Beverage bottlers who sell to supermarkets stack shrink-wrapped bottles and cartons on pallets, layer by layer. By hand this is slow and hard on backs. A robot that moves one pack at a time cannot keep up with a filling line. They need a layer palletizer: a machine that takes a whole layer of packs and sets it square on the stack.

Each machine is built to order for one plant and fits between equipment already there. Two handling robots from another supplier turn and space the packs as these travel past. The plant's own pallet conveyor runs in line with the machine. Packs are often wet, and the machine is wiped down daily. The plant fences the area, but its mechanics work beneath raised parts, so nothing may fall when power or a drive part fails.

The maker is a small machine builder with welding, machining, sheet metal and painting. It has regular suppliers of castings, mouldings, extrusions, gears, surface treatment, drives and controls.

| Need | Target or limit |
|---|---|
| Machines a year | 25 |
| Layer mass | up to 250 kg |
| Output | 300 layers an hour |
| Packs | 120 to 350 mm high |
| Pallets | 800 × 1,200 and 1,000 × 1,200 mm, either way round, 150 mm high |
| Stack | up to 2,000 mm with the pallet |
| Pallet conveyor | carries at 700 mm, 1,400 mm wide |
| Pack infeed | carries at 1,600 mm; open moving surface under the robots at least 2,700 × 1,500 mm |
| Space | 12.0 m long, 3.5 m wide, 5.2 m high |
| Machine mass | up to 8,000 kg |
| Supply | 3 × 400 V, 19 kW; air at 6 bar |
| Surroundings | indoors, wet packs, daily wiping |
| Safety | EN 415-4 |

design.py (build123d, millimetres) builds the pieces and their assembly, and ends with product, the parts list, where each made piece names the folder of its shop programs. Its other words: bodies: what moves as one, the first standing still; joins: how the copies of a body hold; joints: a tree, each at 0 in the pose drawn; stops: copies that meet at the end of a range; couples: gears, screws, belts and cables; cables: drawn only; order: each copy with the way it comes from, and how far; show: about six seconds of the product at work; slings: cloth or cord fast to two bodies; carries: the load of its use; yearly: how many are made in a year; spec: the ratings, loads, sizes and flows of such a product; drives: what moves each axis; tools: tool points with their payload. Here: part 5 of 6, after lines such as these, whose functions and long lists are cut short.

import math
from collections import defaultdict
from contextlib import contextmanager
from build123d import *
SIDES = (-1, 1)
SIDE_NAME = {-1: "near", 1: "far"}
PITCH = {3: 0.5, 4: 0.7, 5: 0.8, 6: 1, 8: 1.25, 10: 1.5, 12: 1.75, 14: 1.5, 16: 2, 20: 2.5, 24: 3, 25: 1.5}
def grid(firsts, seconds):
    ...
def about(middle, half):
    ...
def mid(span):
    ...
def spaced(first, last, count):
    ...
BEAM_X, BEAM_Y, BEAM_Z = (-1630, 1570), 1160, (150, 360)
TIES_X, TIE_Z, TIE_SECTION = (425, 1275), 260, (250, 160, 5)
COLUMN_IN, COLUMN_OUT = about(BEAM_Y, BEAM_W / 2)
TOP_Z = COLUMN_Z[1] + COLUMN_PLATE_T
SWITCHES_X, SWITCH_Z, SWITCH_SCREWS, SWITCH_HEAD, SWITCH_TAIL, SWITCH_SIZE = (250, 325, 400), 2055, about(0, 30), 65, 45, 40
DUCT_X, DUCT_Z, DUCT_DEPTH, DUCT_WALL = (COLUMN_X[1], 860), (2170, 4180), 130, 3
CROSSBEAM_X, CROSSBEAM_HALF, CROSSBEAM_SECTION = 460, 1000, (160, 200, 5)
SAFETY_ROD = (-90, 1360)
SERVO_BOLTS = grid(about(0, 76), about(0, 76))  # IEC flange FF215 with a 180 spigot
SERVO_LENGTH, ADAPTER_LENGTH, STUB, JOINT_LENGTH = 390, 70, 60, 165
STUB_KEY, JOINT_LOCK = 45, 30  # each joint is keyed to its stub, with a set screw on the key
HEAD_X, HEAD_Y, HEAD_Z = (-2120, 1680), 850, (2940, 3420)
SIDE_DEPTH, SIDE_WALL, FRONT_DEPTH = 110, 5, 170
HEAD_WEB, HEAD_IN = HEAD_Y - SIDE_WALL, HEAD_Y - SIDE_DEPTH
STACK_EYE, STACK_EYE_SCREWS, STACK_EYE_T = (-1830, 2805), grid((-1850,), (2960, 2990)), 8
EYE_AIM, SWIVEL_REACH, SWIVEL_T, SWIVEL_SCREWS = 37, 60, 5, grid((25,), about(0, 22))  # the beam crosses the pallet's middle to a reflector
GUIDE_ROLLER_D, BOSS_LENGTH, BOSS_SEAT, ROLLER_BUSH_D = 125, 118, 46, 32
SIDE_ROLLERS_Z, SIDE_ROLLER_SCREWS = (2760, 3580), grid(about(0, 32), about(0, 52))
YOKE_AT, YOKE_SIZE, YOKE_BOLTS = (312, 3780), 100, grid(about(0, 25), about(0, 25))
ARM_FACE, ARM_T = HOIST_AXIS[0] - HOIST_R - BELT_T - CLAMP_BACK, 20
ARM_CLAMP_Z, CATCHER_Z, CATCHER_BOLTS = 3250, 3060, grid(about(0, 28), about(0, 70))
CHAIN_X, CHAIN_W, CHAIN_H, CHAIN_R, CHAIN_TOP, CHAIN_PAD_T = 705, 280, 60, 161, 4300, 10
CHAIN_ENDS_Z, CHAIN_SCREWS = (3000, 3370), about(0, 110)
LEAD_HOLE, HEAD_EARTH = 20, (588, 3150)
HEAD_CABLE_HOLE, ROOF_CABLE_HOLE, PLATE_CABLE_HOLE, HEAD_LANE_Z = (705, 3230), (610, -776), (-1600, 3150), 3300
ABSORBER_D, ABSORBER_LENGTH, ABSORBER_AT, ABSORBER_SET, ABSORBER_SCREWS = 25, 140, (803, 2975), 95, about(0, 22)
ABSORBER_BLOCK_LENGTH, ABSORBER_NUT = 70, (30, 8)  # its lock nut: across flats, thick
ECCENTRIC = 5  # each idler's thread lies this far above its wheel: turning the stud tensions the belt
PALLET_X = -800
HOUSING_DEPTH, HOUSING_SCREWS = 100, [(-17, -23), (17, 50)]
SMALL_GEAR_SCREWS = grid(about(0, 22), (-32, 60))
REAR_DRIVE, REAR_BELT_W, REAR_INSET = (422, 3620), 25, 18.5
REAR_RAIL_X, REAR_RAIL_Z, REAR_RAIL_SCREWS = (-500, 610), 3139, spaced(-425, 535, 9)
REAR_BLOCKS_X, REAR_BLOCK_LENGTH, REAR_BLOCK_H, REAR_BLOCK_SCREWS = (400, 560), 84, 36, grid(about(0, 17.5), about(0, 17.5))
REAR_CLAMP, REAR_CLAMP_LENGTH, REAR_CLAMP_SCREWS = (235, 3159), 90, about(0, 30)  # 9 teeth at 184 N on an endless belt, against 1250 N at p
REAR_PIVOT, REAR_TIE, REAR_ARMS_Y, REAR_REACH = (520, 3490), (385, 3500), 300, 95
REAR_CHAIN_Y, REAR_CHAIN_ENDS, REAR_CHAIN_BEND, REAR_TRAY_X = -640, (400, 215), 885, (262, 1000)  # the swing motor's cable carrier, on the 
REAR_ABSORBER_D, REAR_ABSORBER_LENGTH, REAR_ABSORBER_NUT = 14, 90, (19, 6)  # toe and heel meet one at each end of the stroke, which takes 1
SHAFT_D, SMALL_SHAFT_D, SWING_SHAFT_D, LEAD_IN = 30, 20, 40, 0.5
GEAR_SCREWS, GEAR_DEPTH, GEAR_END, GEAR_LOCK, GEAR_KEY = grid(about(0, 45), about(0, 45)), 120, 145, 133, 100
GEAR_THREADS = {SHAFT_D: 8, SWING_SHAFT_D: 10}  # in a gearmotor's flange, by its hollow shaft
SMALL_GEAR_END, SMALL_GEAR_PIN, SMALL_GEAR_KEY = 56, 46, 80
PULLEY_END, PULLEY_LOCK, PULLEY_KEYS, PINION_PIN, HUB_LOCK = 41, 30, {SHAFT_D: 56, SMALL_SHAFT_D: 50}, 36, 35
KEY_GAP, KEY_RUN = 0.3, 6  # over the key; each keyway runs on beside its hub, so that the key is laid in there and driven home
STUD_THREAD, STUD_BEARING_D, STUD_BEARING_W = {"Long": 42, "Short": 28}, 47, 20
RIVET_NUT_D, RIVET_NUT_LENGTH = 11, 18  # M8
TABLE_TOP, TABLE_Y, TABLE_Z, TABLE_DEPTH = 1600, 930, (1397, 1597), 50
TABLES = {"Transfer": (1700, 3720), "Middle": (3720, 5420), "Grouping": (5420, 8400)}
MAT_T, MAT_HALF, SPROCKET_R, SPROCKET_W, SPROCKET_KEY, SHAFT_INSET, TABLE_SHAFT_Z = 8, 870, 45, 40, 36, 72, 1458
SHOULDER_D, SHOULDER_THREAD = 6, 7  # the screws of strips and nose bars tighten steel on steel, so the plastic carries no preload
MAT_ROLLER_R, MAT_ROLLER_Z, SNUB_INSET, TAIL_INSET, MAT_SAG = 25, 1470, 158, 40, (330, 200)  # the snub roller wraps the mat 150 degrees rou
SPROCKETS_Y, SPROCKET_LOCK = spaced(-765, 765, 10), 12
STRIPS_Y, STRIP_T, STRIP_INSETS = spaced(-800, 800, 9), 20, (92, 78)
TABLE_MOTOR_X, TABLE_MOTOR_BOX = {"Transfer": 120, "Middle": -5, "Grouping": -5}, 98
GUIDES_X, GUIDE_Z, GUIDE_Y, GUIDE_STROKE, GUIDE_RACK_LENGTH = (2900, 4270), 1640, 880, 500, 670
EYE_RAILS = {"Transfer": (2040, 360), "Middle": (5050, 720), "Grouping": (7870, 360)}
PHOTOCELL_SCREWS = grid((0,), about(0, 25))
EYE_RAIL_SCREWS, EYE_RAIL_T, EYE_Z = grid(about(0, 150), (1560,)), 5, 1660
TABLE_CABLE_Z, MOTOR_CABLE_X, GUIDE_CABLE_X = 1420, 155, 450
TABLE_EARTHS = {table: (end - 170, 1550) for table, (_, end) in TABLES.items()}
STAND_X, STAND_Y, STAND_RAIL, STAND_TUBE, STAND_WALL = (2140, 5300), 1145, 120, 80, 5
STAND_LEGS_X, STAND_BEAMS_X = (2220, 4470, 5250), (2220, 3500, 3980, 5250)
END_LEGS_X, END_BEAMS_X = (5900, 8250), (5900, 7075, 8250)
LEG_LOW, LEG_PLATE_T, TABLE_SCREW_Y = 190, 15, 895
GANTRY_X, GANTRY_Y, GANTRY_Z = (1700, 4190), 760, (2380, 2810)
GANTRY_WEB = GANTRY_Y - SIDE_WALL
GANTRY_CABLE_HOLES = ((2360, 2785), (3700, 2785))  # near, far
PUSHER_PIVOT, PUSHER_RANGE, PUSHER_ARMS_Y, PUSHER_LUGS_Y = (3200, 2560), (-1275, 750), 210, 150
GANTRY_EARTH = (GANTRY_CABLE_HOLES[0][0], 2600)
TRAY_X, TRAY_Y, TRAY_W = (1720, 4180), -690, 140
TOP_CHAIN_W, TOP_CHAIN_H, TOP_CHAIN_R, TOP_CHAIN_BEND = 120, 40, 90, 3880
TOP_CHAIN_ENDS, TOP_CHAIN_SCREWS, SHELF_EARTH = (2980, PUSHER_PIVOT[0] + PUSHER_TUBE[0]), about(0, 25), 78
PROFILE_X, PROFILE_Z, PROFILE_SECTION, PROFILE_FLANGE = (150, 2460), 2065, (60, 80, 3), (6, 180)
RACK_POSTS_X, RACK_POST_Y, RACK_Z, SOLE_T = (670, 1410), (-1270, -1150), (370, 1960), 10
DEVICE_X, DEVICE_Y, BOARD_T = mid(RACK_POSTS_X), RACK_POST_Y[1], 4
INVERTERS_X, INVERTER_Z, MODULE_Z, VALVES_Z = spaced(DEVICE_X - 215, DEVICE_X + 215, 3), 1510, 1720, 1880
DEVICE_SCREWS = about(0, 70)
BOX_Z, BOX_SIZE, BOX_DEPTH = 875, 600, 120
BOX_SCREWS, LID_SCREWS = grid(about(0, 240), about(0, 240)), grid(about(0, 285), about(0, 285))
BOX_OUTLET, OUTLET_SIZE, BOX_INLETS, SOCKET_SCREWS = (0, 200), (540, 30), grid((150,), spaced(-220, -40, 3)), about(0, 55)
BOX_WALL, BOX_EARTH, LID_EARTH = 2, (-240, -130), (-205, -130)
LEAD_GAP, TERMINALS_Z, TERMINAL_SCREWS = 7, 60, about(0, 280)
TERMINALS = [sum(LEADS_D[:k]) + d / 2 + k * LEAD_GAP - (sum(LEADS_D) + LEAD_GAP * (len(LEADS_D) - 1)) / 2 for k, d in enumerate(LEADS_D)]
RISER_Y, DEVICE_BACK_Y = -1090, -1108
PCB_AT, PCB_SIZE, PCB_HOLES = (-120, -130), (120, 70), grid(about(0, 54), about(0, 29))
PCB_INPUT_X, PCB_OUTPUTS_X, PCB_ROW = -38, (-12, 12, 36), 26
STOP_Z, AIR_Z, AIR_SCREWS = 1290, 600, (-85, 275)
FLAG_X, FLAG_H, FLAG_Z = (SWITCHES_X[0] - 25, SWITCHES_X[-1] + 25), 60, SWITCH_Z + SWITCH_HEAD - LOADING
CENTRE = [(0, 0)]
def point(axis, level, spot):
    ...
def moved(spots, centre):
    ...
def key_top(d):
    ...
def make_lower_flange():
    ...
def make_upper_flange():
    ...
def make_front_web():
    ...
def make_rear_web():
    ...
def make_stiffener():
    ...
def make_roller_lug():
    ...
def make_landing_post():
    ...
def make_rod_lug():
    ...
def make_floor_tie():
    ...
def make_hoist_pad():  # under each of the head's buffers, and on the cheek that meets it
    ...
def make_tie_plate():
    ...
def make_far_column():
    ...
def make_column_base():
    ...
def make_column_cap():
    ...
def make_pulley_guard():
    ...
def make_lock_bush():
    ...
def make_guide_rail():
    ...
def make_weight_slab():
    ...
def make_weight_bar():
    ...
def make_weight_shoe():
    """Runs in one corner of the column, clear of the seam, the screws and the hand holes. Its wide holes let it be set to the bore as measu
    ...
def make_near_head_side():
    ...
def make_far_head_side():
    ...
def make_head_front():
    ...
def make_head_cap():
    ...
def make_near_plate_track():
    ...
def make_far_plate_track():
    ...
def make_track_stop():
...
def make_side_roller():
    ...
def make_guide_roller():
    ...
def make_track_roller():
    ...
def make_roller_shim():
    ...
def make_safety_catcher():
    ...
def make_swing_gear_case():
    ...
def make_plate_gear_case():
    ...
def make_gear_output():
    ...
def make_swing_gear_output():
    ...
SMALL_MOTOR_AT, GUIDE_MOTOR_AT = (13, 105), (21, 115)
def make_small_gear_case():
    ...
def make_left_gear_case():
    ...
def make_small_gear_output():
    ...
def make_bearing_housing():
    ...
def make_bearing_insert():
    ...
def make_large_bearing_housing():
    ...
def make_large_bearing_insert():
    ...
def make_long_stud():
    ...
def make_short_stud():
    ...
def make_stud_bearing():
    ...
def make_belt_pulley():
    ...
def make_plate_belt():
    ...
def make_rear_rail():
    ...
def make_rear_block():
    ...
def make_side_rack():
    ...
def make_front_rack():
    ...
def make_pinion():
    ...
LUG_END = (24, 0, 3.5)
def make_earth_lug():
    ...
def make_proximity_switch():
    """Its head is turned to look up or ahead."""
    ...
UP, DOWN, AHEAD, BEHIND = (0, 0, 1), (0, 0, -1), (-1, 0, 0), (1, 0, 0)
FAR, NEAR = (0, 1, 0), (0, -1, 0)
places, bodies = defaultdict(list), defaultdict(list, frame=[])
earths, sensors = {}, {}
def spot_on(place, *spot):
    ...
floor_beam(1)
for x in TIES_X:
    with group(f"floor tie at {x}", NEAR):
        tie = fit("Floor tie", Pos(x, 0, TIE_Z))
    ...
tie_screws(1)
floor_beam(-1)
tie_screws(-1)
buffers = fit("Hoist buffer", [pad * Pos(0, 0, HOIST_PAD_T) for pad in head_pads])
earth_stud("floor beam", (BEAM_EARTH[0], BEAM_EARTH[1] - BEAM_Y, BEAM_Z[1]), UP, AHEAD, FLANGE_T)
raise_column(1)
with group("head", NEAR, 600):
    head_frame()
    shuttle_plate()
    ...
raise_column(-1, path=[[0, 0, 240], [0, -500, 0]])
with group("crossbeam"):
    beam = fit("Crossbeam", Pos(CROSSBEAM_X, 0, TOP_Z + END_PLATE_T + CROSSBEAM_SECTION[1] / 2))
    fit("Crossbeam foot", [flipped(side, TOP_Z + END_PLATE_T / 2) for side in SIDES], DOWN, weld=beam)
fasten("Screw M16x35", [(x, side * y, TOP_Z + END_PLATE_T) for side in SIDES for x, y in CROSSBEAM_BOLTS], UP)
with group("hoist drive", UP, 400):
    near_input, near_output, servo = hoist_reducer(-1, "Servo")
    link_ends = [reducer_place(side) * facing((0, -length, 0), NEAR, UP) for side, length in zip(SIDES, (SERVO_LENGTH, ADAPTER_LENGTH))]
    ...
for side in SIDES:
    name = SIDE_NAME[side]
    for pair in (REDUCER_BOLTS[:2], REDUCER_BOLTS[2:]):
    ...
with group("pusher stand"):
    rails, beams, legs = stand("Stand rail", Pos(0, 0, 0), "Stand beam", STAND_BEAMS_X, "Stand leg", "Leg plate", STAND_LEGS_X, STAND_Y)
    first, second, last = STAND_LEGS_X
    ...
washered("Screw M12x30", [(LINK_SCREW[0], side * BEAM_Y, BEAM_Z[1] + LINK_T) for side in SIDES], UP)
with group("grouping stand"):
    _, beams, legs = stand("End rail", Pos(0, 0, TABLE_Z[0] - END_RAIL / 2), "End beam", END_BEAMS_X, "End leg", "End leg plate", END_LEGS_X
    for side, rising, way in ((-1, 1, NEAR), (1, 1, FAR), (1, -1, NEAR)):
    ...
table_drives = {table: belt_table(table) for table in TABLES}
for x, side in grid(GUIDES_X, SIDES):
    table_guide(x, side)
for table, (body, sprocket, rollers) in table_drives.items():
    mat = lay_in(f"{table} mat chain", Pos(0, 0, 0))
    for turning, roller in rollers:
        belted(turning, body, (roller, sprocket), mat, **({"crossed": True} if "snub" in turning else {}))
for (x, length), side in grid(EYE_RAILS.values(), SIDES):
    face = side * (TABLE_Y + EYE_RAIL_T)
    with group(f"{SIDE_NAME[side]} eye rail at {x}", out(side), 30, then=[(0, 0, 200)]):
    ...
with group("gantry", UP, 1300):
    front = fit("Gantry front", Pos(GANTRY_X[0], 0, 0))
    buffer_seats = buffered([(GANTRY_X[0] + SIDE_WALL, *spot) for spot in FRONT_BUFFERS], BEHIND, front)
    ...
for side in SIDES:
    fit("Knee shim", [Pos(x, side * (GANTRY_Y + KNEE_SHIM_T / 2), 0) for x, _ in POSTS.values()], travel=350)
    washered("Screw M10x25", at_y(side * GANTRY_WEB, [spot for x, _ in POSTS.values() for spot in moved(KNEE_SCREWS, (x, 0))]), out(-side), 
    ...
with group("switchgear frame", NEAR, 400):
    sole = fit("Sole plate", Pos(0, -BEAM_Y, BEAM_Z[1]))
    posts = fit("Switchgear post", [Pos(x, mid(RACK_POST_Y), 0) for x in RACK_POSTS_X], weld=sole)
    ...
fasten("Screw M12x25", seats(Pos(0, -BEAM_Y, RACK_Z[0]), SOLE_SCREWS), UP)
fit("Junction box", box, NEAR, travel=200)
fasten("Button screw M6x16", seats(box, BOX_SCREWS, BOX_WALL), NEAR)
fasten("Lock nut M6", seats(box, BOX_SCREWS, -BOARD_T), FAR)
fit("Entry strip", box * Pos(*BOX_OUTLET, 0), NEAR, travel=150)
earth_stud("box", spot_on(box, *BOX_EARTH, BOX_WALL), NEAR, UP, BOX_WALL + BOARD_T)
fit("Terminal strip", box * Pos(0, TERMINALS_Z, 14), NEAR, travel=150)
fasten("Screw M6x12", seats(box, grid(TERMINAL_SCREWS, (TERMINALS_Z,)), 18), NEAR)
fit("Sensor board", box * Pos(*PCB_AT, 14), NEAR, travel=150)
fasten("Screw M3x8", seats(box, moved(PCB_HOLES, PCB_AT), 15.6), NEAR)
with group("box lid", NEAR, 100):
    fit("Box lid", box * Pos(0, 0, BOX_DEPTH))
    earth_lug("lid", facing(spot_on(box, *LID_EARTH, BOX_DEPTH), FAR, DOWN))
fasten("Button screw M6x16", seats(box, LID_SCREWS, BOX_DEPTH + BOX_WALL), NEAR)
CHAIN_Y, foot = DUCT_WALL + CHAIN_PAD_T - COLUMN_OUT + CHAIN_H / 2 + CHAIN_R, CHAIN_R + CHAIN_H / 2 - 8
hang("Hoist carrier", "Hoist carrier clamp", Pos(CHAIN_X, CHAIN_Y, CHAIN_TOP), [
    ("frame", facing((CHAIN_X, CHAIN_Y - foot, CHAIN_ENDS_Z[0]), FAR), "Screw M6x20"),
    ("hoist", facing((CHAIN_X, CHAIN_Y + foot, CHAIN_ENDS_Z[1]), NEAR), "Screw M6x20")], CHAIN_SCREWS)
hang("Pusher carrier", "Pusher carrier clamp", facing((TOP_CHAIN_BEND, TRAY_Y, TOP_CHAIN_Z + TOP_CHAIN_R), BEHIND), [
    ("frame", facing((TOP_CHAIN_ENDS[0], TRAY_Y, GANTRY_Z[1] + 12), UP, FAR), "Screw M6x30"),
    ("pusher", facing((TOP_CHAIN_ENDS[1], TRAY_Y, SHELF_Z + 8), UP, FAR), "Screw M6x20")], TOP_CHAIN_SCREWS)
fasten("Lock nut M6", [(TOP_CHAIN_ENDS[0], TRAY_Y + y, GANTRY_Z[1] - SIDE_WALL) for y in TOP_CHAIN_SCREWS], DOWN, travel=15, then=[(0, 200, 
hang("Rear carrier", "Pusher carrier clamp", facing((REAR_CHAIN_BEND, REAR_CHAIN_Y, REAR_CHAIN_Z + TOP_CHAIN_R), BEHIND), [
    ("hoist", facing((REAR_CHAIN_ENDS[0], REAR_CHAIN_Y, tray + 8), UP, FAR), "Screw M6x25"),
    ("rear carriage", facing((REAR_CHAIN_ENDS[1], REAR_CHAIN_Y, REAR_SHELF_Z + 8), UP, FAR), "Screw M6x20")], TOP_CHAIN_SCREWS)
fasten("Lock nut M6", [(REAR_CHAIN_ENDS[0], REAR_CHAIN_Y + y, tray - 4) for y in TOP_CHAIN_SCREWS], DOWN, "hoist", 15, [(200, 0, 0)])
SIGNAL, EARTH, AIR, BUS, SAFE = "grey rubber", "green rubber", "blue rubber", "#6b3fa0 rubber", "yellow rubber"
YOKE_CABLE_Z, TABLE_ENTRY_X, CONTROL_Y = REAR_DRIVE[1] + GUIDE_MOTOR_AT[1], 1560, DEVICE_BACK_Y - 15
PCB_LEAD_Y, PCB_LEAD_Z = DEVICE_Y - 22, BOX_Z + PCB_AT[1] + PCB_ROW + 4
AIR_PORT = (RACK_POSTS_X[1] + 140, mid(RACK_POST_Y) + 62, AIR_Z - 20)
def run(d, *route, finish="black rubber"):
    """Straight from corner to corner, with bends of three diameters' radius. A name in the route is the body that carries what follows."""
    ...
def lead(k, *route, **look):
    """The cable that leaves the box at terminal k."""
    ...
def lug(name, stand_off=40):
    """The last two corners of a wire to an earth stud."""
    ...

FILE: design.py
def switch_tail(name, k=0):
    return [spot_on(sensors[name][k], 0, -SWITCH_TAIL - behind, SWITCH_SIZE / 2) for behind in (40, 0)]


def plug(piece, copy, spot, way, stand_off=60):
    """The last two corners of a cable: in front of a socket, and on it."""
    place = places[piece][copy]
    return [spot_on(place, *(Vector(spot) + Vector(way) * stand_off)), spot_on(place, *spot)]


def servo_plug(kind):
    return plug(f"{kind} gearmotor", 0, (265, 0, GEAR_DEPTH + 25), UP)


def small_plug(kind, copy):
    hand = -1 if kind == "Left centring" else 1
    return plug(f"{kind} gearmotor", copy, (305 * hand, *(GUIDE_MOTOR_AT if kind in ("Guide", "Rear") else SMALL_MOTOR_AT)), (hand, 0, 0), 80)

def from_terminal(k, z, y=RISER_Y):
    """Out of the terminal box and up the back of the mounting plate."""
    x, front, outlet = DEVICE_X + TERMINALS[k], DEVICE_Y - (55 if k else 63), BOX_Z + BOX_OUTLET[1]
    return [(x, front, BOX_Z + TERMINALS_Z + 30), (x, front, outlet), (x, y, outlet), (x, y, z)]


def into_device(x, z, y=RISER_Y):
    return [(x, y, z), (x, DEVICE_Y, z)]


def round_carrier(centre, r, across, along):
    """The corners of half an octagon round a carrier's bend."""
    return [Vector(centre) + Vector(across) * r * a + Vector(along) * r * b for a, b in ((-1, 0.41), (-0.41, 1), (0.41, 1), (1, 0.41))]


def to_head(lane):
    x = CHAIN_X + 26 * lane - 91
    rise = [(x, CHAIN_Y - CHAIN_R, DUCT_Z[0]), *round_carrier((x, CHAIN_Y, CHAIN_TOP), CHAIN_R, FAR, UP)]
    return [*rise, "hoist", (x, CHAIN_Y + CHAIN_R, CHAIN_ENDS_Z[1] - 10)]


def head_lane(k):
    """Where cable k runs in the head's side members: y on the near side, and z."""
    return 16 * (k // 2) - 808, HEAD_LANE_Z + 18 * (k % 2)


def into_head(k):
    """Six cables share the carrier and the hole in the near side member."""
    x, z, y = HEAD_CABLE_HOLE[0] + 18 * (k // 2 - 1), HEAD_CABLE_HOLE[1] + 18 * (k % 2) - 9, head_lane(k)[0]
    return [*from_terminal(k + 1, RACK_Z[1] + 30), *to_head(k + 1), (x, CHAIN_Y + CHAIN_R, z), (x, y, z)]


def along_head(k, x):
    (y, z), start = head_lane(k), into_head(k)
    return [*start, (560, y, start[-1][2]), (440, y, z), (x, y, z)]


def round_head(k, front_x, x):
    """Along the near side member, across the front one and back in the far one."""
    y, z = head_lane(k)
    return [*along_head(k, front_x), (front_x, -y, z), (x, -y, z)]


def up_to_yoke(k, x, z):
    start, riser, y = into_head(k), ROOF_CABLE_HOLE[0] + 18 * (4.5 - k), ROOF_CABLE_HOLE[1]
    return [*start, (riser, y, start[-1][2]), (riser, y, z), (x, y, z)]


def to_catcher(side, x):
    z, y = CATCHER_Z - 140, side * (SAFETY_ROD[1] - 32)
    return [(x, side * 900, z), (ARM_FACE - 40, side * 900, z), (ARM_FACE - 40, y, z), (SAFETY_ROD[0], y, z), (SAFETY_ROD[0], y, CATCHER_Z - 100)]


def to_gantry(k, z):
    """Behind the tie profile, through its bracket and up the wide post."""
    x, behind, post, level = GANTRY_CABLE_HOLES[0][0], 35 - COLUMN_OUT, 18 * k - STAND_Y, PROFILE_Z + 10 - 20 * k
    start = from_terminal(23 + k, level)
    return [*start, (start[-1][0], behind, level), (x + 90, behind, level), (x + 90, post, level), (x + 90, post, level + 150), (x, post, level + 280), (x, post, z)]


def table_lane(lane):
    """Offset from the wall, and height: the motor cables pass under the shafts and axles, the thin ones over them."""
    if lane < 7:
        return 13 * ((lane - 1) % 3), TABLE_CABLE_Z + 14 * ((lane - 1) // 3)
    return 7 * ((lane - 7) % 5), MAT_ROLLER_Z + 16 + 9 * ((lane - 7) // 5)


def in_lane(lane, x):
    """Along the tables' near side members."""
    aside, z = table_lane(lane)
    y = aside + 19 - TABLE_Y + SIDE_WALL
    return [(TABLE_ENTRY_X, RISER_Y + aside, z), (TABLE_ENTRY_X + 100, y, z), (x, y, z)]


def to_lane(k, lane):
    aside, z = table_lane(lane)
    return from_terminal(k, z, RISER_Y + aside)


def along_tables(lane, x, side):
    """Up to the hole at x. Cables for the far side cross beside a return bar, where the mat chain can't sag on them."""
    inside = TABLE_Y - 45
    if side < 0:
        return [*in_lane(lane, x - 110), (x - 50, -inside, TABLE_CABLE_Z), (x, -inside, TABLE_CABLE_Z)]
    bar = min(STAND_BEAMS_X + END_BEAMS_X, key=lambda beam: abs(beam - x))
    across = bar + math.copysign(35, x - bar)
    return [*in_lane(lane, across - 110), *[(a, b, TABLE_CABLE_Z) for a, b in ((across - 50, -inside), (across, -inside), (across, inside), (x, inside))]]


def out_of_device(x, z, y, level):
    return [(x, DEVICE_Y, z), (x, y, z), (x, y, level)]


def from_board(k):
    """From an output of the sensor board, over the terminal strip and out of the box."""
    x, y, outlet = DEVICE_X + PCB_AT[0] + PCB_OUTPUTS_X[k], DEVICE_Y - 80, BOX_Z + BOX_OUTLET[1]
    lane = DEVICE_X + TERMINALS[12 + k]
    return [(x, PCB_LEAD_Y, PCB_LEAD_Z), (x, PCB_LEAD_Y, PCB_LEAD_Z + 40), (x, y, PCB_LEAD_Z + 95), (lane, y, outlet), (lane, CONTROL_Y, outlet)]


def up_duct(y, z):
    """Beside the carrier, and through the notch in the column's cap."""
    x = DUCT_X[0] + 16
    return [(x, y, DUCT_Z[0] - 60), (x, y, z)]


def hoist_cables():
    over_cap, in_beam = TOP_Z + 60, TOP_Z + 40
    across = [(x, y, over_cap) for x, y in ((420, -1220), (340, -1090), (280, -1000), (280, -680), (165, -680))]
    yield lead(0, *from_terminal(0, RACK_Z[1] + 20), *up_duct(-1220, over_cap), *across, *plug("Servo case", 0, (-120, 190 - SERVO_LENGTH, 0), FAR, 90))
    start, level = [out_of_device(DEVICE_X + dx, MODULE_Z + 18, DEVICE_BACK_Y, RACK_Z[1] + 30) for dx in (-9, -3, 3, 9)], TOP_Z + SWITCH_SIZE / 2
    near, far = (switch_tail(f"{name} belt")[0][0] for name in SIDE_NAME.values())
    yield run(5, *start[0], *up_duct(-1204, level), (near, -1204, level), *switch_tail("near belt"), finish=SIGNAL)
    yield run(5, *start[1], *up_duct(-1196, level), *switch_tail("near belt", 1), finish=SIGNAL)
    yield run(5, *start[2], *up_duct(-1188, in_beam), (CROSSBEAM_X + 8, -1120, in_beam), (CROSSBEAM_X + 8, 1204, in_beam), (far, 1204, level), *switch_tail("far belt"), finish=SIGNAL)
    yield run(5, *start[3], *up_duct(-1180, in_beam), (CROSSBEAM_X, -1120, in_beam), (CROSSBEAM_X, BEAM_Y, in_beam), *switch_tail("far belt", 1), finish=SIGNAL)


def head_cables():
    x, z = PLATE_CABLE_HOLE
    front, beside, over_gear = REAR_TRAY_X[0] - 70, REAR_CHAIN_Y + 88, REAR_PIVOT[1] + 88
    bend = round_carrier((REAR_CHAIN_BEND, REAR_CHAIN_Y, REAR_CHAIN_Z + TOP_CHAIN_R), TOP_CHAIN_R, UP, BEHIND)
    down_mast = [(REAR_CHAIN_ENDS[1] - 90, y, level) for y, level in ((REAR_CHAIN_Y, REAR_SHELF_Z + 20), (beside, REAR_SHELF_Z + 20), (beside, over_gear))]
    to_swing = [(front, REAR_CHAIN_Y, REAR_CHAIN_Z), *bend, "rear carriage", *down_mast, (620, beside, over_gear), (700, -440, over_gear)]
    under = (4 - HEAD_WEB, HEAD_Z[0] - 5)
    to_eye = [*to_head(8), (CHAIN_X + 117, CHAIN_Y + CHAIN_R, under[1]), (CHAIN_X, *under), (STACK_EYE[0] + 60, *under)]
    return [
        lead(1, *round_head(0, -1975, x), (x, 795, z), (x, 1055, z), *servo_plug("Plate")),
        lead(2, *along_head(1, PALLET_X - 385), *small_plug("Centring", 0)),
        lead(3, *round_head(2, -1992, PALLET_X - 385), *small_plug("Left centring", 0)),
        lead(4, *along_head(3, HEAD_X[0] + 68), small_plug("Centring", 1)[1]),
        lead(5, *up_to_yoke(4, REAR_DRIVE[0] + GUIDE_MOTOR_AT[0], YOKE_CABLE_Z), small_plug("Rear", 0)[1]),
        lead(6, *up_to_yoke(5, front, REAR_CHAIN_Z), *to_swing, *servo_plug("Rear swing")),
        run(5, *out_of_device(DEVICE_X + 12, MODULE_Z, DEVICE_BACK_Y, RACK_Z[1] + 30), *to_eye, *plug("Photocell", 0, (0, 35, 14), FAR, 40), finish=SIGNAL),
        lead(7, *from_terminal(7, RACK_Z[1] + 30), *to_head(-1), (HEAD_EARTH[0], CHAIN_Y + CHAIN_R, HEAD_EARTH[1] + 130), *lug("head"), finish=EARTH),
    ]


def gantry_cables():
    (near, z), (far, _) = GANTRY_CABLE_HOLES
    back, inside, mast, lane = GANTRY_X[1] - 30, GANTRY_WEB - 42, TRAY_Y + 130, TRAY_Y + 42
    round_gantry = [(x, y, z) for x, y in ((near, -inside), (back, -inside), (back, inside), (far, inside), (far, 965))]
    fixed, moving = TOP_CHAIN_ENDS
    bend = round_carrier((TOP_CHAIN_BEND, TRAY_Y, TOP_CHAIN_Z + TOP_CHAIN_R), TOP_CHAIN_R, UP, BEHIND)
    beside = [corner + Vector(0, lane - TRAY_Y, 0) for corner in (Vector(fixed - 200, TRAY_Y, TOP_CHAIN_Z), *bend)]
    down_mast = [(moving - 90, y, SHELF_Z + 20) for y in (TRAY_Y, mast)] + [(moving + 45, y, PUSHER_PIVOT[1] - 25) for y in (mast, 60)]
    return [
        lead(23, *to_gantry(0, z), *round_gantry, *servo_plug("Pusher")),
        lead(24, *to_gantry(1, TOP_CHAIN_Z + 45), (near, TRAY_Y, TOP_CHAIN_Z + 45), (fixed - 200, TRAY_Y, TOP_CHAIN_Z), *bend, "pusher", *down_mast, *servo_plug("Lift")),
        lead(25, *to_gantry(2, GANTRY_EARTH[1] - LUG_END[0] - 40), *lug("gantry"), finish=EARTH),
        lead(26, *to_gantry(3, TOP_CHAIN_Z + 65), (near, lane, TOP_CHAIN_Z + 65), *beside, "pusher", (lug("pusher")[0][0], lane, SHELF_Z + 20), *lug("pusher"), finish=EARTH),
    ]


def table_cables():
    for k, (x, table) in enumerate(zip(INVERTERS_X, TABLES)):
        shaft_x, y, level = table_shaft_x(table), -TABLE_Y - 158, INVERTER_Z - 160 - 16 * k
        way = [*along_tables(k, shaft_x + MOTOR_CABLE_X, -1), (shaft_x + MOTOR_CABLE_X, y, TABLE_CABLE_Z)] if k else [(TABLE_ENTRY_X, y, TABLE_CABLE_Z)]
        motor = [(shaft_x + TABLE_MOTOR_X[table] + 40, y, z) for z in (TABLE_CABLE_Z, TABLE_SHAFT_Z - TABLE_MOTOR_BOX)]
        yield lead(8 + k, *from_terminal(8 + k, level, DEVICE_BACK_Y), (x - 7, DEVICE_BACK_Y, level + 50), *into_device(x - 7, INVERTER_Z, DEVICE_BACK_Y))
        yield run(12, *out_of_device(x + 7, INVERTER_Z, DEVICE_BACK_Y, TABLE_CABLE_Z - 14 * k), *way, *motor)
        yield lead(27 + k, *to_lane(27 + k, 13 + k), *in_lane(13 + k, TABLE_EARTHS[table][0] - 140), *lug(table), finish=EARTH)
    for k, (x, side) in enumerate(grid(GUIDES_X, SIDES)):
        hole, ends = x - side * GUIDE_CABLE_X, small_plug("Guide", k)
        yield lead(19 + k, *to_lane(19 + k, 3 + k), *along_tables(3 + k, hole, side), (hole, ends[0][1], TABLE_CABLE_Z), *ends)
    for k, ((x, _), side) in enumerate(grid(EYE_RAILS.values(), SIDES)):
        y = side * (TABLE_Y + EYE_RAIL_T + 18)
        start = out_of_device(DEVICE_X + 6 * (k % 3 - 1), MODULE_Z + 6 * (k // 3), RISER_Y + 30, table_lane(7 + k)[1])
        yield run(5, *start, *along_tables(7 + k, x, side), (x, y, TABLE_CABLE_Z), (x, y, EYE_Z - 35), finish=SIGNAL)


def control_cables():
    floor, y = TIE_Z + TIE_SECTION[1] / 2 + 4, COLUMN_IN - SWITCH_SIZE / 2
    for k, x in enumerate(SWITCHES_X):
        over_tie = [(TIES_X[0] + 6 * k, across, floor) for across in (-y, y - 15)]
        yield run(5, *out_of_device(DEVICE_X + 6 * (k - 1), MODULE_Z - 6, -y, floor), *over_tie, (x, y, floor + 300), switch_tail("far column", k)[1], finish=SIGNAL)
    for k, (dx, dz) in enumerate(((-12, 0), (6, 12), (-18, 0), (-6, 12))):
        ends = switch_tail("near column", k)
        level = min(ends[0][2], MODULE_Z + 100 + 4 * k)
        yield run(5, *out_of_device(DEVICE_X + dx, MODULE_Z + dz, -y, level), (ends[0][0], -y, level), ends[1], finish=SIGNAL)
    yield lead(11, *from_terminal(11, STOP_Z - 60, CONTROL_Y), *into_device(DEVICE_X, STOP_Z + 25, CONTROL_Y), finish=SIGNAL)
    strip, feed = BOX_Z + TERMINALS_Z - 30, DEVICE_X + PCB_AT[0] + PCB_INPUT_X
    for dx, (x, z) in zip(spaced(-15, 15, 3), SOCKETS):
        yield run(12, (x + dx, DEVICE_Y + BOARD_T, z), (x + dx, DEVICE_Y - 45, z), (x + dx, DEVICE_Y - 45, strip))
    beam, box_stud, lid_stud = lug("floor beam", 30), lug("box"), lug("lid", 60)
    yield lead(30, *from_terminal(30, AIR_Z - 150), (beam[0][0], beam[0][1], AIR_Z - 150), *beam, finish=EARTH)
    yield run(6, (box_stud[0][0], DEVICE_Y - 30, strip), (box_stud[0][0], DEVICE_Y - 30, strip - 40), *box_stud, finish=EARTH)
    yield run(6, *[(lid_stud[0][0], DEVICE_Y - 50, z) for z in (strip, lid_stud[0][2])], *lid_stud, finish=EARTH)
    yield run(6, (feed, PCB_LEAD_Y, strip), (feed, PCB_LEAD_Y, PCB_LEAD_Z), finish=SIGNAL)
    for k, (dx, z) in enumerate(((0, MODULE_Z), (0, VALVES_Z), (-12, MODULE_Z))):
        yield lead(12 + k, *from_board(k), (DEVICE_X + 40 + 7 * k, CONTROL_Y, z - 100), *into_device(DEVICE_X + dx, z - 11, CONTROL_Y), finish=SIGNAL)


def looped(d, start, end, y, finish):
    """From the back of one device on the panel to the back of the next."""
    return run(d, (start[0], DEVICE_Y, start[1]), (start[0], y, start[1]), *into_device(*end, y), finish=finish)


def fieldbus_cables():
    """The bus, the inverters' safe torque off, and the two outputs that the safety controller switches."""
    first, near, far = INVERTERS_X[0], CONTROL_Y + 45, CONTROL_Y + 55
    bus = [(DEVICE_X + 18, MODULE_Z + 8), (DEVICE_X + 14, VALVES_Z + 12), (DEVICE_X - 14, VALVES_Z - 12), *[(x + dx, INVERTER_Z + 16) for x in INVERTERS_X for dx in (-5, 5)]]
    yield lead(15, *from_terminal(15, MODULE_Z - 100, far), *into_device(DEVICE_X + 16, MODULE_Z - 10, far), finish=BUS)
    for start, end in zip(bus[::2], bus[1::2]):
        yield looped(7, start, end, far, BUS)
    yield lead(16, *from_terminal(16, INVERTER_Z - 220, near), (first - 3, near, INVERTER_Z - 120), *into_device(first - 3, INVERTER_Z - 18, near), finish=SAFE)
    for here, there in zip(INVERTERS_X, INVERTERS_X[1:]):
        yield looped(6, (here + 3, INVERTER_Z - 18), (there - 3, INVERTER_Z - 18), near, SAFE)
    yield lead(17, *from_terminal(17, VALVES_Z - 100, near), *into_device(DEVICE_X + 12, VALVES_Z - 14, near), finish=SAFE)
    x, y, z = AIR_PORT
    yield lead(18, *from_terminal(18, BOX_Z + BOX_OUTLET[1] - 60, near), (x - 40, near, AIR_Z + 100), (x - 40, near, z), (x - 40, y, z), finish=SAFE)


def air_hoses():
    (x, _, z), y, post, top = AIR_PORT, RISER_Y + 50, RACK_POSTS_X[1], RACK_Z[1] + 30
    leg, by_yoke, riser = CHAIN_Y + CHAIN_R, YOKE_AT[1] + YOKE_SIZE / 2 - 8, FLAG_X[1] + 15
    up_cheek = [(CHAIN_X + 91, leg, 3290), (CHAIN_X + 190, -870, 3290), (CHAIN_X + 190, -870, HEAD_Z[1] + 10), (riser, -870, HEAD_Z[1] + 10)]
    across = [(a, b, by_yoke) for a, b in ((riser, -870), (370, -780), (370, 780), (riser, 900))]
    return [
        run(10, AIR_PORT, (x, y, z), (post, y, z), (post, y, VALVES_Z), *into_device(DEVICE_X + 7, VALVES_Z, y), finish=AIR),
        run(8, *out_of_device(DEVICE_X - 8, VALVES_Z + 2, DEVICE_BACK_Y, top), *to_head(0), (CHAIN_X - 91, leg, CATCHER_Z - 140), *to_catcher(-1, 450), finish=AIR),
        run(8, *out_of_device(DEVICE_X, VALVES_Z + 9, DEVICE_BACK_Y, top), *to_head(7), *up_cheek, *across, *to_catcher(1, riser), finish=AIR),
    ]


# Supply rails, from a control cabinet of its own through three sockets to the terminal strip:
#   3 x 400 V with earth, 32 A (19 kW) behind the cabinet's isolator and fuses; each amplifier and inverter has its own breaker there;
#   24 V DC, 2 A, always on, fused on the sensor board for the fieldbus station (lead 12), the valve terminal's electronics (13) and the station's sensor supply (14);
#   24 V DC, 2 A, switched in two poles by the safety controller, one output each: valve coils (17) and dump valve (18); air at 6 bar through the air unit.
# Fieldbus (Ethernet with a safety protocol, 2 shielded pairs): cabinet, third socket, coupler on the strip's rail, lead 15 to the fieldbus station,
#   and on in a line to the valve terminal and inverters 1, 2 and 3. It carries all inputs, the valves' commands and the belts' speeds.
# Servo amplifiers in the cabinet; each hybrid cable carries motor, brake, absolute encoder and earth:
#   hoist 7.5 kW, 45 A peak, 4 x 6 mm2 - duct and column cap;  plate 2.2 kW, 14 A peak, 4 x 1.5 - hoist carrier, front member;
#   front and side bars 0.37 kW, 3 A peak, 4 x 1 - hoist carrier;  rear carriage 1.1 kW, 6 A peak, 4 x 1 - hoist carrier, yoke;
#   rear swing 1.5 kW, 6 A peak, 4 x 1 - hoist carrier, rear carrier;  pusher 1.5 kW, 10 A peak, 4 x 1.5 - gantry;
#   pusher lift 0.75 kW, 3 A peak, 4 x 1 - pusher carrier;  four table guides 0.37 kW, 3 A peak, 4 x 1 - table sides.
#   The safety controller watches the plate's and the pusher's end positions and speed on their encoders.
# Field inverters 1 to 3 drive the three table gearmotors (1.5 kW, 7 A peak, 4 x 1.5 with thermistor), and make their own 24 V; lead 16 loops two channels of safe torque off through them.
# Earth: a wire of 10 mm2 from the terminal strip to a stud of its own on the floor beam, head, gantry, pusher, each table, the box and its lid.
# Fieldbus station, 3 x 0.34 each; on safe inputs three level and reference, two slow-down, two overtravel and four slack-belt switches.
# Valve terminal: both safety catchers, hose 8. They grip when vented: the safety controller drops lead 17 at a slack strand or at overtravel, and so does a loss of power.
# Stop button: two channels (lead 11) to the safety controller, which stops the axes, then drops torque, brakes and leads 16 to 18. The station and its inputs stay alive.
cables = [*hoist_cables(), *head_cables(), *gantry_cables(), *table_cables(), *control_cables(), *fieldbus_cables(), *air_hoses()]


# ---------------------------------------------------------------- parts list
S235, S355, C45, ALLOY_STEEL = "mild steel S235", "structural steel S355", "steel C45", "alloy steel 42CrMo4"
STAINLESS, ACETAL, ALUMINIUM, POLYETHYLENE = "stainless steel 304", "acetal (POM)", "aluminium 6061-T6", "HDPE"
LIGHT, DARK, BLACK, WHITE = "#cfccc6 paint", "#4a4b4d paint", "#1c1c1e paint", "#e4e2df paint"
MADE = {
    (S235, LIGHT): [
        "Stiffener", "Roller lug", "Rod lug", "Landing post", "Floor tie", "Tie plate", "Buffer pad", "Hoist pad",
        "Near column", "Far column", "Column base", "Lock bush", "Hatch cover", "Chain duct", "Chain pad", "Crossbeam", "Crossbeam foot",
        "Near head side", "Far head side", "Head front", "Head cap", "Near plate track", "Far plate track", "Backing strip", "Chain bracket",
        "Near side panel", "Far side panel", "Side cover", "Idler pad", "Bearing pad", "Roller boss", "Hoist arm", "Jack lug", "Switch flag", "Yoke", "Yoke plate", "Yoke lug",
        "Near rear plate", "Far rear plate", "Rear tie", "Arm hub", "Rear arm", "Guide wall",
        "Rear hub", "Torque tube", "Swing stop", "Rear mast", "Rear tray", "Motor cover", "Inspection cover", "Bush arm", "Bush plate",
        "Stand rail", "Stand beam", "Stand leg", "Leg plate", "Leg gusset", "Leg strap", "Floor link", "End rail", "End beam", "End leg", "End leg plate", *BRACES,
        "Wide post", "Slim post", "Knee plate", "Wide knee cover", "Slim knee cover", "Knee flange", "Profile bracket",
        "Near gantry side", "Far gantry side", "Gantry front", "Gantry back", "End block", "Buffer block", "Chain tray",
        "Pusher plate", "Pusher clamp block", "Pusher tube", "Gear lug", "Bearing lug", "Stop post", "Chain mast", "Chain shelf",
    ],
    (S355, LIGHT): ["Lower flange", "Upper flange", "Front web", "Rear web", "Column cap", "Cheek", "Pusher track"],
    (S235, DARK): [
        "Pulley guard", "Weight slab", "Weight bar", "Table bearer", "Nose beam", "Pusher arm", "Pusher rib", "Tension plate",
        *[f"{side} {table.lower()} side" for side in ("Near", "Far") for table in TABLES],
        "Sole plate", "Switchgear post", "Filler strip", "Mounting plate",
    ],
    (S235, "zinc steel"): ["Panel post", "Track stop", "Absorber block", "Knee shim"],
    (C45, "blackened steel"): ["Guide rail", "Link shaft"],
    (ALLOY_STEEL, "blackened steel"): ["Rear drive shaft", "Rear swing shaft", "Pusher swing shaft"],  # sold quenched and tempered
    (STAINLESS, "stainless steel"): [
        "Plate shaft", "Pusher shaft", "Pinion shaft", "Table drive shaft", "Return bar",
        "Shuttle plate", "Plate carrier", "Plate rib", "Plate clamp block", "Side bar", "Front bar", "Rear blade", "Pusher bar", "Table guide", "Short eye rail", "Long eye rail", "Stack eye bracket",
    ],
    (ACETAL, "white plastic"): ["Weight shoe", "Rack housing", "Rack bush", "Front wheel"],
    (POLYETHYLENE, "white plastic"): ["Transfer strip", "Middle strip", "Grouping strip"],
    (ACETAL, "black plastic"): ["Corner wheel", "Back wheel", "Idler wheel"],
    (ALUMINIUM, "aluminium"): ["Tie profile"],
    ("FR4", "green plastic"): ["Sensor board"],
}
pieces = {name: {"folder": name.lower().replace(" ", "_"), "material": material, "finish": finish} for (material, finish), names in MADE.items() for name in names}

STANDARDS = {"Screw": "ISO4762", "Sunk screw": "ISO10642", "Button screw": "ISO7380", "Set screw": "ISO4026", "Bolt": "ISO4017", "Nut": "ISO4032", "Lock nut": "ISO7040"}
# Screws that clamp less than their diameter stretch too little to stay tight: they are bought with a locking patch on the thread, which is harmless to plastics
PATCHED = {"Button screw": ("M5x6", "M5x8", "M6x8", "M6x16", "M6x20"), "Screw": ("M3x8", "M5x8", "M6x12", "M6x16", "M8x16", "M8x20", "M10x20", "M12x20", "M12x25", "M16x40")}
for name in places:
    kind, _, size = name.rpartition(" ")
    if kind in STANDARDS:
        pieces[name] = {"bought": f"{STANDARDS[kind]} {size}" + " with nylon patch DIN 267-28" * (size in PATCHED.get(kind, ()))}
    elif kind == "Grommet":
        pieces[name] = {"bought": f"cable grommet for a {size} hole", "material": "rubber EPDM", "finish": "black rubber"}
    elif kind == "Washer":
        pieces[name] = {"bought": f"thick hardened washer DIN 6340 {size}", "material": "steel", "finish": "zinc steel"}
    elif kind == "Key":
        pieces[name] = {"bought": f"parallel key DIN 6885 A {size}", "material": C45, "finish": "steel"}
    elif kind == "Pin":
        pieces[name] = {"bought": f"spring pin ISO 8752 {size}", "material": "spring steel", "finish": "blackened steel"}


def thread(d, axis, span, spots=CENTRE, male=False):
    return [{"male": male, "d": d, "pitch": PITCH[d], "from": point(axis, span[0], spot), "to": point(axis, span[1], spot)} for spot in spots]


def key_lock(d, outside, z):
    return thread(6, "X", (outside / 2, key_top(d) + KEY_GAP), [(0, z)])


def buy(what, material, finish, parts):
    """parts: for each piece of the unit its grams, and its threads if it has any."""
    for name, (grams, *threads) in parts.items():
        pieces[name] = {"bought": what, "material": material, "finish": finish, **({"grams": grams} if grams else {}), **({"threads": sum(threads, [])} if threads else {})}


pieces["End leg plate"]["threads"] = thread(16, "Z", (0, LEG_PLATE_T))
STEEL = ("steel", "zinc steel")
gear_holes = {d: thread(size, "Z", (0, 20), GEAR_SCREWS) for d, size in GEAR_THREADS.items()}
small_gear_holes = thread(6, "Y", (-HOUSING_DEPTH / 2, 16 - HOUSING_DEPTH / 2), SMALL_GEAR_SCREWS)
rack_end = thread(8, "Y", (0, 22))
device_holes = thread(6, "Z", (0, 14), grid(DEVICE_SCREWS, (0,)))
buy("levelling foot M24, base 220", "steel", BLACK, {"Foot": (4500, thread(24, "Z", (290, 45), male=True))})
buy("levelling foot M16, base 110", *STEEL, {"Small foot": (1100, thread(16, "Z", (290, 30), male=True))})
buy("rubber buffer 63 x 50 with M12 stud, stroke 25, 100 J", "rubber", "black rubber", {"Buffer": (250, thread(12, "Z", (0, -12), male=True))})
buy("cellular polyurethane buffer 100 x 100 with M12 stud, 900 J", "rubber", "#c9b26b rubber", {"Hoist buffer": (550, thread(12, "Z", (0, -15), male=True))})
buy("hydraulic safety shock absorber M25 x 1.5, stroke 25, 220 J", "steel", "blackened steel", {"Shock absorber": (350, thread(ABSORBER_D, "Z", (-ABSORBER_LENGTH, -30), male=True))})
buy("thin lock nut M25 x 1.5 for a shock absorber", "steel", "blackened steel", {"Absorber nut": (0, thread(ABSORBER_D, "Z", (0, ABSORBER_NUT[1])))})
buy("hydraulic safety shock absorber M14 x 1.5, stroke 12, 50 J", "steel", "blackened steel", {"Rear absorber": (70, thread(REAR_ABSORBER_D, "Z", (-REAR_ABSORBER_LENGTH, -16), male=True))})
buy("thin lock nut M14 x 1.5 for a shock absorber", "steel", "blackened steel", {"Rear absorber nut": (0, thread(REAR_ABSORBER_D, "Z", (0, REAR_ABSORBER_NUT[1])))})
buy("countersunk socket shoulder screw 6 x 20, M5", "stainless steel", "stainless steel", {"Shoulder screw": (0, thread(5, "Z", (-STRIP_T, -STRIP_T - SHOULDER_THREAD), male=True))})
buy("flush rivet nut M8", "stainless steel", "stainless steel", {"Rivet nut": (0, thread(8, "Z", (-8, -RIVET_NUT_LENGTH)))})
buy("retaining ring DIN 472 47 x 1.75, an internal circlip", "spring steel", "blackened steel", {"Retaining ring": (0,)})
buy("rubber bumper 20 x 15 with M6 stud", "rubber", "black rubber", {"Bumper": (12, thread(6, "Z", (0, -15), male=True))})
buy("set collar DIN 705 A, bore 30", "stainless steel", "stainless steel", {"Set collar": (0, thread(8, "X", (22.5, 15)))})
buy("foot-mounted helical reducer 45:1, 1500 N m", "cast iron", WHITE, {
    "Reducer case": (78000, thread(12, "Y", (0, 28), SERVO_BOLTS)), "Reducer input": (1800, thread(8, "X", (30, 19), [INPUT_SCREW])), "Reducer output": (7500, thread(16, "Y", (OUTPUT_END, OUTPUT_END - 45)))})
buy("servo motor 400 V 7.5 kW, 24 N m, through shaft, with 60 N m brake and multiturn encoder", "aluminium", DARK, {"Servo case": (36000,), "Servo shaft": (5000,)})
buy("reducer input adapter FF215 with ball bearings", "cast iron", WHITE, {"Adapter case": (8000,), "Adapter shaft": (1600,)})
buy("universal joint coupling, bores 30, one with keyway", *STEEL, {"Shaft joint": (2300, key_lock(SHAFT_D, 50, JOINT_LOCK))})
buy("universal joint coupling with a sliding hub, bores 30, one with keyway", *STEEL, {"Sliding joint": (2300, key_lock(SHAFT_D, 50, JOINT_LOCK))})
buy("toothed pulley AT10, 110 teeth, bore 60 with keyway", "aluminium", "aluminium", {"Hoist pulley": (12500,)})
buy("shaft end washer 85 x 17.5 x 10", *STEEL, {"End washer": (0,)})
buy("belt keeper roller 60 with sealed bearings", "steel", BLACK, {"Belt keeper": (1200, thread(12, "Z", (0, 25)))})
buy("flanged tension roller 100 x 77 with ball bearings and axle", "aluminium", "aluminium", {
    "Foot roller axle": (300, thread(12, "Y", (-42, -16)), thread(12, "Y", (42, 16))), "Foot roller": (1600,)})
buy("steel-cord toothed belt 75 AT10", "rubber", "black rubber", {"Hoist belt": (3900,)})
buy("steel-cord toothed belt 32 AT10", "rubber", "black rubber", {"Plate belt": (1500,), "Pusher belt": (1000,)})
buy("endless steel-cord toothed belt 25 AT10", "rubber", "#d8d8da rubber", {"Rear belt": (480,)})
buy("toothed belt clamp set 75 AT10", "aluminium", "aluminium", {"Weight clamp": (0,)})
buy("toothed belt clamp set 75 AT10 with slots for tensioning", "aluminium", "aluminium", {"Head clamp": (0,)})
buy("toothed belt clamp set 32 AT10", "aluminium", "aluminium", {"Belt clamp": (0,)})
buy("short toothed belt clamp set 32 AT10", "aluminium", "aluminium", {"Pusher clamp": (0,)})
buy("toothed belt side clamp 25 AT10", "aluminium", "aluminium", {"Rear clamp": (0, thread(6, "Y", about(0, 17.5), grid(REAR_CLAMP_SCREWS, (0,))))})

buy("sealed side guide roller 76 in its bracket, with an eccentric axle that sets 1.5 each way", *STEEL, {"Side roller": (3400, thread(10, "Z", (0, 18), SIDE_ROLLER_SCREWS))})
buy("sealed stud track roller 125, M24, with an eccentric bush that sets 1.5 each way", *STEEL, {"Guide roller": (5200, thread(24, "Z", (-75, 2 - BOSS_SEAT), male=True))})
buy("combined track roller 52.5, M16, with an adjustable axial roller", *STEEL, {"Track roller": (400, thread(16, "Z", (0, -20), male=True))})
buy("pack of shim washers 16 x 28 in steps of 0.1, fitted 0 to 6 thick", "steel", "steel", {"Roller shim": (0,)})
buy("safety catcher for a 20 mm rod, holds 25 kN, released by air", "steel", WHITE, {
    "Safety catcher": (11000, thread(10, "X", (ARM_FACE - SAFETY_ROD[0], ARM_FACE - SAFETY_ROD[0] + 22), CATCHER_BOLTS))})
buy("black-nitrided catcher rod 20 with M20 ends", "steel", "blackened steel", {
    "Safety rod": (0, thread(20, "Z", (BEAM_Z[0] - 25, BEAM_Z[0] + 40), male=True), thread(20, "Z", (TOP_Z + 80, TOP_Z - 10), male=True))})
for kind, rating, finish, grams, d in (("Plate", "2.2 kW, 11:1, 12 N m", DARK, 28000, SHAFT_D), ("Pusher", "1.5 kW, 12:1, 12 N m", DARK, 19000, SHAFT_D),
                                       ("Lift", "0.75 kW, 240:1, 4 N m", WHITE, 19000, SHAFT_D), ("Rear swing", "1.5 kW, 160:1, 8 N m", WHITE, 24000, SWING_SHAFT_D)):
    buy(f"right-angle geared servo motor 400 V {rating} brake, hollow shaft {d} with keyway, multiturn absolute encoder", "aluminium", finish, {
        f"{kind} gearmotor": (grams, gear_holes[d]), f"{kind} gear output": (900, key_lock(d, d + 20, GEAR_LOCK))})
for kind, build in (("Table", "bevel"), ("Transfer", "offset bevel")):
    buy(f"{build} geared motor 400 V 1.5 kW, 12:1, hollow shaft 30 with keyway", "aluminium", "#3a3a3c paint", {
        f"{kind} gearmotor": (28000, gear_holes[SHAFT_D]), f"{kind} gear output": (900, key_lock(SHAFT_D, SHAFT_D + 20, GEAR_LOCK))})
for kind, rating, grams in (("Centring", "0.37 kW, 20:1", 5500), ("Left centring", "0.37 kW, 20:1, left-hand", 5500), ("Guide", "0.37 kW, 25:1", 11000)):
    buy(f"parallel-shaft geared servo motor 400 V {rating}, hollow shaft 20 with pin collar, multiturn absolute encoder", "aluminium", "#dedce4 paint", {
        f"{kind} gearmotor": (grams, small_gear_holes), f"{kind} gear output": (300,)})
buy("parallel-shaft geared servo motor 400 V 1.1 kW, 20:1, 8 N m brake, hollow shaft 20 with keyway, multiturn absolute encoder", "aluminium", "#dedce4 paint", {
    "Rear gearmotor": (11500, small_gear_holes), "Rear gear output": (300, key_lock(SMALL_SHAFT_D, 36, SMALL_GEAR_PIN))})
buy("sealed flange bearing unit, bore 40, screws 144 apart", "steel", DARK, {"Large bearing housing": (700,), "Large bearing insert": (240, thread(6, "Y", (27, 20), [(0, 24)]))})
buy("sealed flange bearing unit UFL006", "steel", DARK, {"Bearing housing": (220,), "Bearing insert": (170, thread(6, "Y", (22, 15), [(0, 24)]))})
buy("sealed flange bearing unit UFL004", *STEEL, {"Small bearing housing": (130,), "Small bearing insert": (120, thread(6, "Y", (17, 10), [(0, 24)]))})
for stud in ("Long", "Short"):
    buy(f"double-row idler bearing 47 x 20 on a {stud.lower()} eccentric M16 stud", *STEEL, {f"{stud} stud": (0, thread(16, "Z", (0, -STUD_THREAD[stud]), [(ECCENTRIC, 0)], male=True)), f"{stud} stud bearing": (0,)})
buy("toothed pulley AT10, 32 teeth, bore 30 with keyway", "aluminium", "aluminium", {"Belt pulley": (0, key_lock(SHAFT_D, 50, PULLEY_LOCK))})
buy("toothed pulley AT10, 32 teeth, bore 20 with keyway", "aluminium", "aluminium", {"Rear pulley": (0, key_lock(SMALL_SHAFT_D, 36, PULLEY_LOCK))})
buy("linear guide size 25, rail tapped from below", *STEEL, {
    "Rear rail": (3700, thread(6, "Y", (0, 14), grid([x - mid(REAR_RAIL_X) for x in REAR_RAIL_SCREWS], (0,)))),
    "Rear block": (550, thread(6, "Y", (REAR_BLOCK_H, REAR_BLOCK_H - 12), REAR_BLOCK_SCREWS))})
buy("round rack 30 and pinion set, module 2, 20 teeth", "stainless steel", "stainless steel", {
    "Pinion": (0,), "Side rack": (0, rack_end), "Front rack": (0, rack_end), "Guide rack": (0, rack_end)})
buy("mat chain sprocket, 24 teeth, bore 30 with keyway", "PA6", "white plastic", {"Sprocket": (0, key_lock(SHAFT_D, 56, SPROCKET_LOCK))})
buy("nose bar 20 for mat chain, oil-filled polyamide", "PA6", "white plastic", {"Nose bar": (0,)})
buy("split plain bearing for a mat chain shaft, bore 30", ACETAL, "black plastic", {"Middle bearing": (0,)})
buy("conveyor roller 50 with sealed bearings and tapped axle", *STEEL, {
    "Mat roller axle": (4500, *[thread(10, "Y", (side * (TABLE_Y - SIDE_WALL), side * (TABLE_Y - SIDE_WALL - 22))) for side in SIDES]), "Mat roller": (4300,)})
for table, (start, end) in TABLES.items():
    buy(f"flat-top mat chain, pitch 12.7, 1740 wide, for the {table.lower()} table", "acetal (POM)", "#3f474b plastic", {f"{table} mat chain": (round((end - start) * 25, -3),)})
buy("cable carrier 280 x 60", "TPU", "black plastic", {"Hoist carrier": (0,)})
buy("cable carrier 120 x 40", "TPU", "black plastic", {"Pusher carrier": (0,)})
buy("short cable carrier 120 x 40", "TPU", "black plastic", {"Rear carrier": (0,)})
buy("cable carrier end clamp clip 280", *STEEL, {"Hoist carrier clamp": (0,)})
buy("cable carrier end clamp clip 120", *STEEL, {"Pusher carrier clamp": (0,)})
buy("field inverter 400 V 1.5 kW with fieldbus and safe torque off", "aluminium", "#34352f paint", {"Inverter": (4500, device_holes)})
buy("fieldbus station 24 V with safe inputs", "PA6", "#66737a plastic", {"Fieldbus station": (5000, device_holes)})
buy("fieldbus valve terminal 24 V, 8 valves, with a separate supply for its coils", "aluminium", WHITE, {"Valve terminal": (6500, device_holes)})
buy("emergency stop button in its box, two channels 24 V", "PC", "#55565a plastic", {"Stop button": (280, thread(6, "Z", (0, 14), grid(about(0, 20), (0,))))})
buy("sheet steel terminal box 600 x 600 x 120 with lid gasket", "steel", "#b4b6b5 paint", {
    "Junction box": (0, thread(6, "Z", (BOX_DEPTH, BOX_DEPTH - 15), LID_SCREWS), thread(3, "Z", (14, 4), moved(PCB_HOLES, PCB_AT)), thread(6, "Z", (14, BOX_WALL), grid(TERMINAL_SCREWS, (TERMINALS_Z,)))),
    "Box lid": (0, thread(6, "Z", (0, -12), [LID_EARTH], male=True))})
buy("split cable entry strip with a gripping grommet for each cable", "rubber EPDM", "black rubber", {"Entry strip": (0,)})
buy("ring cable lug M6, 10 mm2", "copper", "zinc steel", {"Earth lug": (5,)})
buy("three-tier terminal strip 690 V 57 A with earth terminals and a fieldbus coupler, on its rail", "PA6", "grey plastic", {"Terminal strip": (900,)})
buy("keyed modular socket 690 V 70 A for a trunk cable from the cabinet", "aluminium", "grey paint", {"Cabinet socket": (450,)})
buy("air service unit 6 bar with 24 V dump valve", "aluminium", "#7d868c paint", {"Air unit": (4200,)})
buy("inductive proximity switch 24 V, range 20", "PA6", "black plastic", {"Proximity switch": (220,)})
buy("photocell 24 V", "PC", "black plastic", {"Photocell": (110, thread(5, "Z", (0, 14), PHOTOCELL_SCREWS))})
buy("prism reflector 45 x 70", "acrylic", "red plastic", {"Reflector": (0, thread(5, "Z", (0, 14), PHOTOCELL_SCREWS))})
buy("lockable swivel bracket for a photocell", "aluminium", "aluminium", {"Sensor swivel": (0, thread(5, "Z", (0, 10), SWIVEL_SCREWS))})


def copies(name, shape):
    return [place * shape for place in places[name]]


if __name__ == "__main__":
    assembly = Compound(children=[
        *copies("Lower flange", make_lower_flange()),  # Lower flange
        *copies("Front web", make_front_web()),  # Front web
        *copies("Rear web", make_rear_web()),  # Rear web
        *copies("Upper flange", make_upper_flange()),  # Upper flange
        *copies("Stiffener", make_stiffener()),  # Stiffener
        *copies("Roller lug", make_roller_lug()),  # Roller lug
        *copies("Rod lug", make_rod_lug()),  # Rod lug
        *copies("Landing post", make_landing_post()),  # Landing post
        *copies("Hoist buffer", make_hoist_buffer()),  # Hoist buffer
        *copies("Foot", make_foot()),  # Foot
        *copies("Foot roller axle", make_foot_roller_axle()),  # Foot roller axle
        *copies("Foot roller", make_foot_roller()),  # Foot roller
        *copies("Floor tie", make_floor_tie()),  # Floor tie
        *copies("Tie plate", make_tie_plate()),  # Tie plate
        *copies("Hoist pad", make_hoist_pad()),  # Hoist pad
        *copies("Earth lug", make_earth_lug()),  # Earth lug
        *copies("Far column", make_far_column()),  # Far column
        *copies("Column base", make_column_base()),  # Column base
        *copies("Column cap", make_column_cap()),  # Column cap
        *copies("Pulley guard", make_pulley_guard()),  # Pulley guard
        *copies("Lock bush", make_lock_bush()),  # Lock bush
        *copies("Guide rail", make_guide_rail()),  # Guide rail
        *copies("Weight slab", make_weight_slab()),  # Weight slab
        *copies("Weight bar", make_weight_bar()),  # Weight bar
        *copies("Weight clamp", make_weight_clamp()),  # Weight clamp
        *copies("Weight shoe", make_weight_shoe()),  # Weight shoe
        *copies("Proximity switch", make_proximity_switch()),  # Proximity switch
        *copies("Head front", make_head_front()),  # Head front
        *copies("Bush arm", make_bush_arm()),  # Bush arm
        *copies("Bush plate", make_bush_plate()),  # Bush plate
        *copies("Near head side", make_near_head_side()),  # Near head side
        *copies("Near plate track", make_near_plate_track()),  # Near plate track
        *copies("Backing strip", make_backing_strip()),  # Backing strip
        *copies("Head cap", make_head_cap()),  # Head cap
        *copies("Idler pad", make_idler_pad()),  # Idler pad
        *copies("Chain bracket", make_chain_bracket()),  # Chain bracket
        *copies("Far head side", make_far_head_side()),  # Far head side
        *copies("Far plate track", make_far_plate_track()),  # Far plate track
        *copies("Panel post", make_panel_post()),  # Panel post
        *copies("Inspection cover", make_inspection_cover()),  # Inspection cover
        *copies("Absorber block", make_absorber_block()),  # Absorber block
        *copies("Shock absorber", make_shock_absorber()),  # Shock absorber
        *copies("Absorber nut", make_absorber_nut()),  # Absorber nut
        *copies("Shuttle plate", make_shuttle_plate()),  # Shuttle plate
        *copies("Plate carrier", make_plate_carrier()),  # Plate carrier
        *copies("Plate rib", make_plate_rib()),  # Plate rib
        *copies("Plate clamp block", make_plate_clamp_block()),  # Plate clamp block
        *copies("Belt clamp", make_belt_clamp()),  # Belt clamp
        *copies("Roller shim", make_roller_shim()),  # Roller shim
        *copies("Track roller", make_track_roller()),  # Track roller
        *copies("Plate gearmotor", make_plate_gear_case()),  # Plate gearmotor
        *copies("Plate gear output", make_gear_output()),  # Plate gear output
        *copies("Bearing housing", make_bearing_housing()),  # Bearing housing
        *copies("Bearing insert", make_bearing_insert()),  # Bearing insert
        *copies("Belt pulley", make_belt_pulley()),  # Belt pulley
        *copies("Plate shaft", make_plate_shaft()),  # Plate shaft
        *copies("Long stud", make_long_stud()),  # Long stud
        *copies("Long stud bearing", make_stud_bearing()),  # Long stud bearing
        *copies("Idler wheel", make_idler_wheel()),  # Idler wheel
        *copies("Retaining ring", make_retaining_ring()),  # Retaining ring
        *copies("Plate belt", make_plate_belt()),  # Plate belt
        *copies("Near side panel", make_near_side_panel()),  # Near side panel
        *copies("Bearing pad", make_bearing_pad()),  # Bearing pad
        *copies("Track stop", make_track_stop()),  # Track stop
        *copies("Rear absorber", make_rear_absorber()),  # Rear absorber
        *copies("Rear absorber nut", make_rear_absorber_nut()),  # Rear absorber nut
        *copies("Bumper", make_bumper()),  # Bumper
        *copies("Short stud", make_short_stud()),  # Short stud
        *copies("Short stud bearing", make_stud_bearing()),  # Short stud bearing
        *copies("Front wheel", make_front_wheel()),  # Front wheel
        *copies("Corner wheel", make_corner_wheel()),  # Corner wheel
        *copies("Back wheel", make_back_wheel()),  # Back wheel
        *copies("Pinion shaft", make_pinion_shaft()),  # Pinion shaft
        *copies("Centring gearmotor", make_small_gear_case()),  # Centring gearmotor
        *copies("Centring gear output", make_small_gear_output()),  # Centring gear output
        *copies("Pinion", make_pinion()),  # Pinion
        *copies("Rack housing", make_rack_housing()),  # Rack housing
        *copies("Motor cover", make_motor_cover()),  # Motor cover
        *copies("Rear block", make_rear_block()),  # Rear block
        *copies("Rear rail", make_rear_rail()),  # Rear rail
        *copies("Side cover", make_side_cover()),  # Side cover
        *copies("Side rack", make_side_rack()),  # Side rack
        *copies("Set collar", make_set_collar()),  # Set collar
        *copies("Side bar", make_side_bar()),  # Side bar
        *copies("Far side panel", make_far_side_panel()),  # Far side panel
        *copies("Left centring gearmotor", make_left_gear_case()),  # Left centring gearmotor
        *copies("Left centring gear output", make_small_gear_output()),  # Left centring gear output
        *copies("Rack bush", make_rack_bush()),  # Rack bush
        *copies("Front rack", make_front_rack()),  # Front rack
        *copies("Front bar", make_front_bar()),  # Front bar
        *copies("Rear tie", make_rear_tie()),  # Rear tie
        *copies("Near rear plate", make_near_rear_plate()),  # Near rear plate
        *copies("Far rear plate", make_far_rear_plate()),  # Far rear plate
        *copies("Rear mast", make_rear_mast()),  # Rear mast
        *copies("Chain shelf", make_chain_shelf()),  # Chain shelf
        *copies("Swing stop", make_swing_stop()),  # Swing stop
        *copies("Rear swing gearmotor", make_swing_gear_case()),  # Rear swing gearmotor
        *copies("Rear swing gear output", make_swing_gear_output()),  # Rear swing gear output
        *copies("Large bearing housing", make_large_bearing_housing()),  # Large bearing housing
        *copies("Large bearing insert", make_large_bearing_insert()),  # Large bearing insert
        *copies("Rear blade", make_rear_blade()),  # Rear blade
        *copies("Rear arm", make_rear_arm()),  # Rear arm
        *copies("Torque tube", make_torque_tube()),  # Torque tube
        *copies("Rear hub", make_rear_hub()),  # Rear hub
        *copies("Rear swing shaft", make_rear_swing_shaft()),  # Rear swing shaft
        *copies("Rear clamp", make_rear_clamp()),  # Rear clamp
        *copies("Cheek", make_cheek()),  # Cheek
        *copies("Roller boss", make_roller_boss()),  # Roller boss
        *copies("Hoist arm", make_hoist_arm()),  # Hoist arm
        *copies("Jack lug", make_jack_lug()),  # Jack lug
        *copies("Switch flag", make_switch_flag()),  # Switch flag
        *copies("Side roller", make_side_roller()),  # Side roller
        *copies("Guide roller", make_guide_roller()),  # Guide roller
        *copies("Head clamp", make_head_clamp()),  # Head clamp
        *copies("Safety catcher", make_safety_catcher()),  # Safety catcher
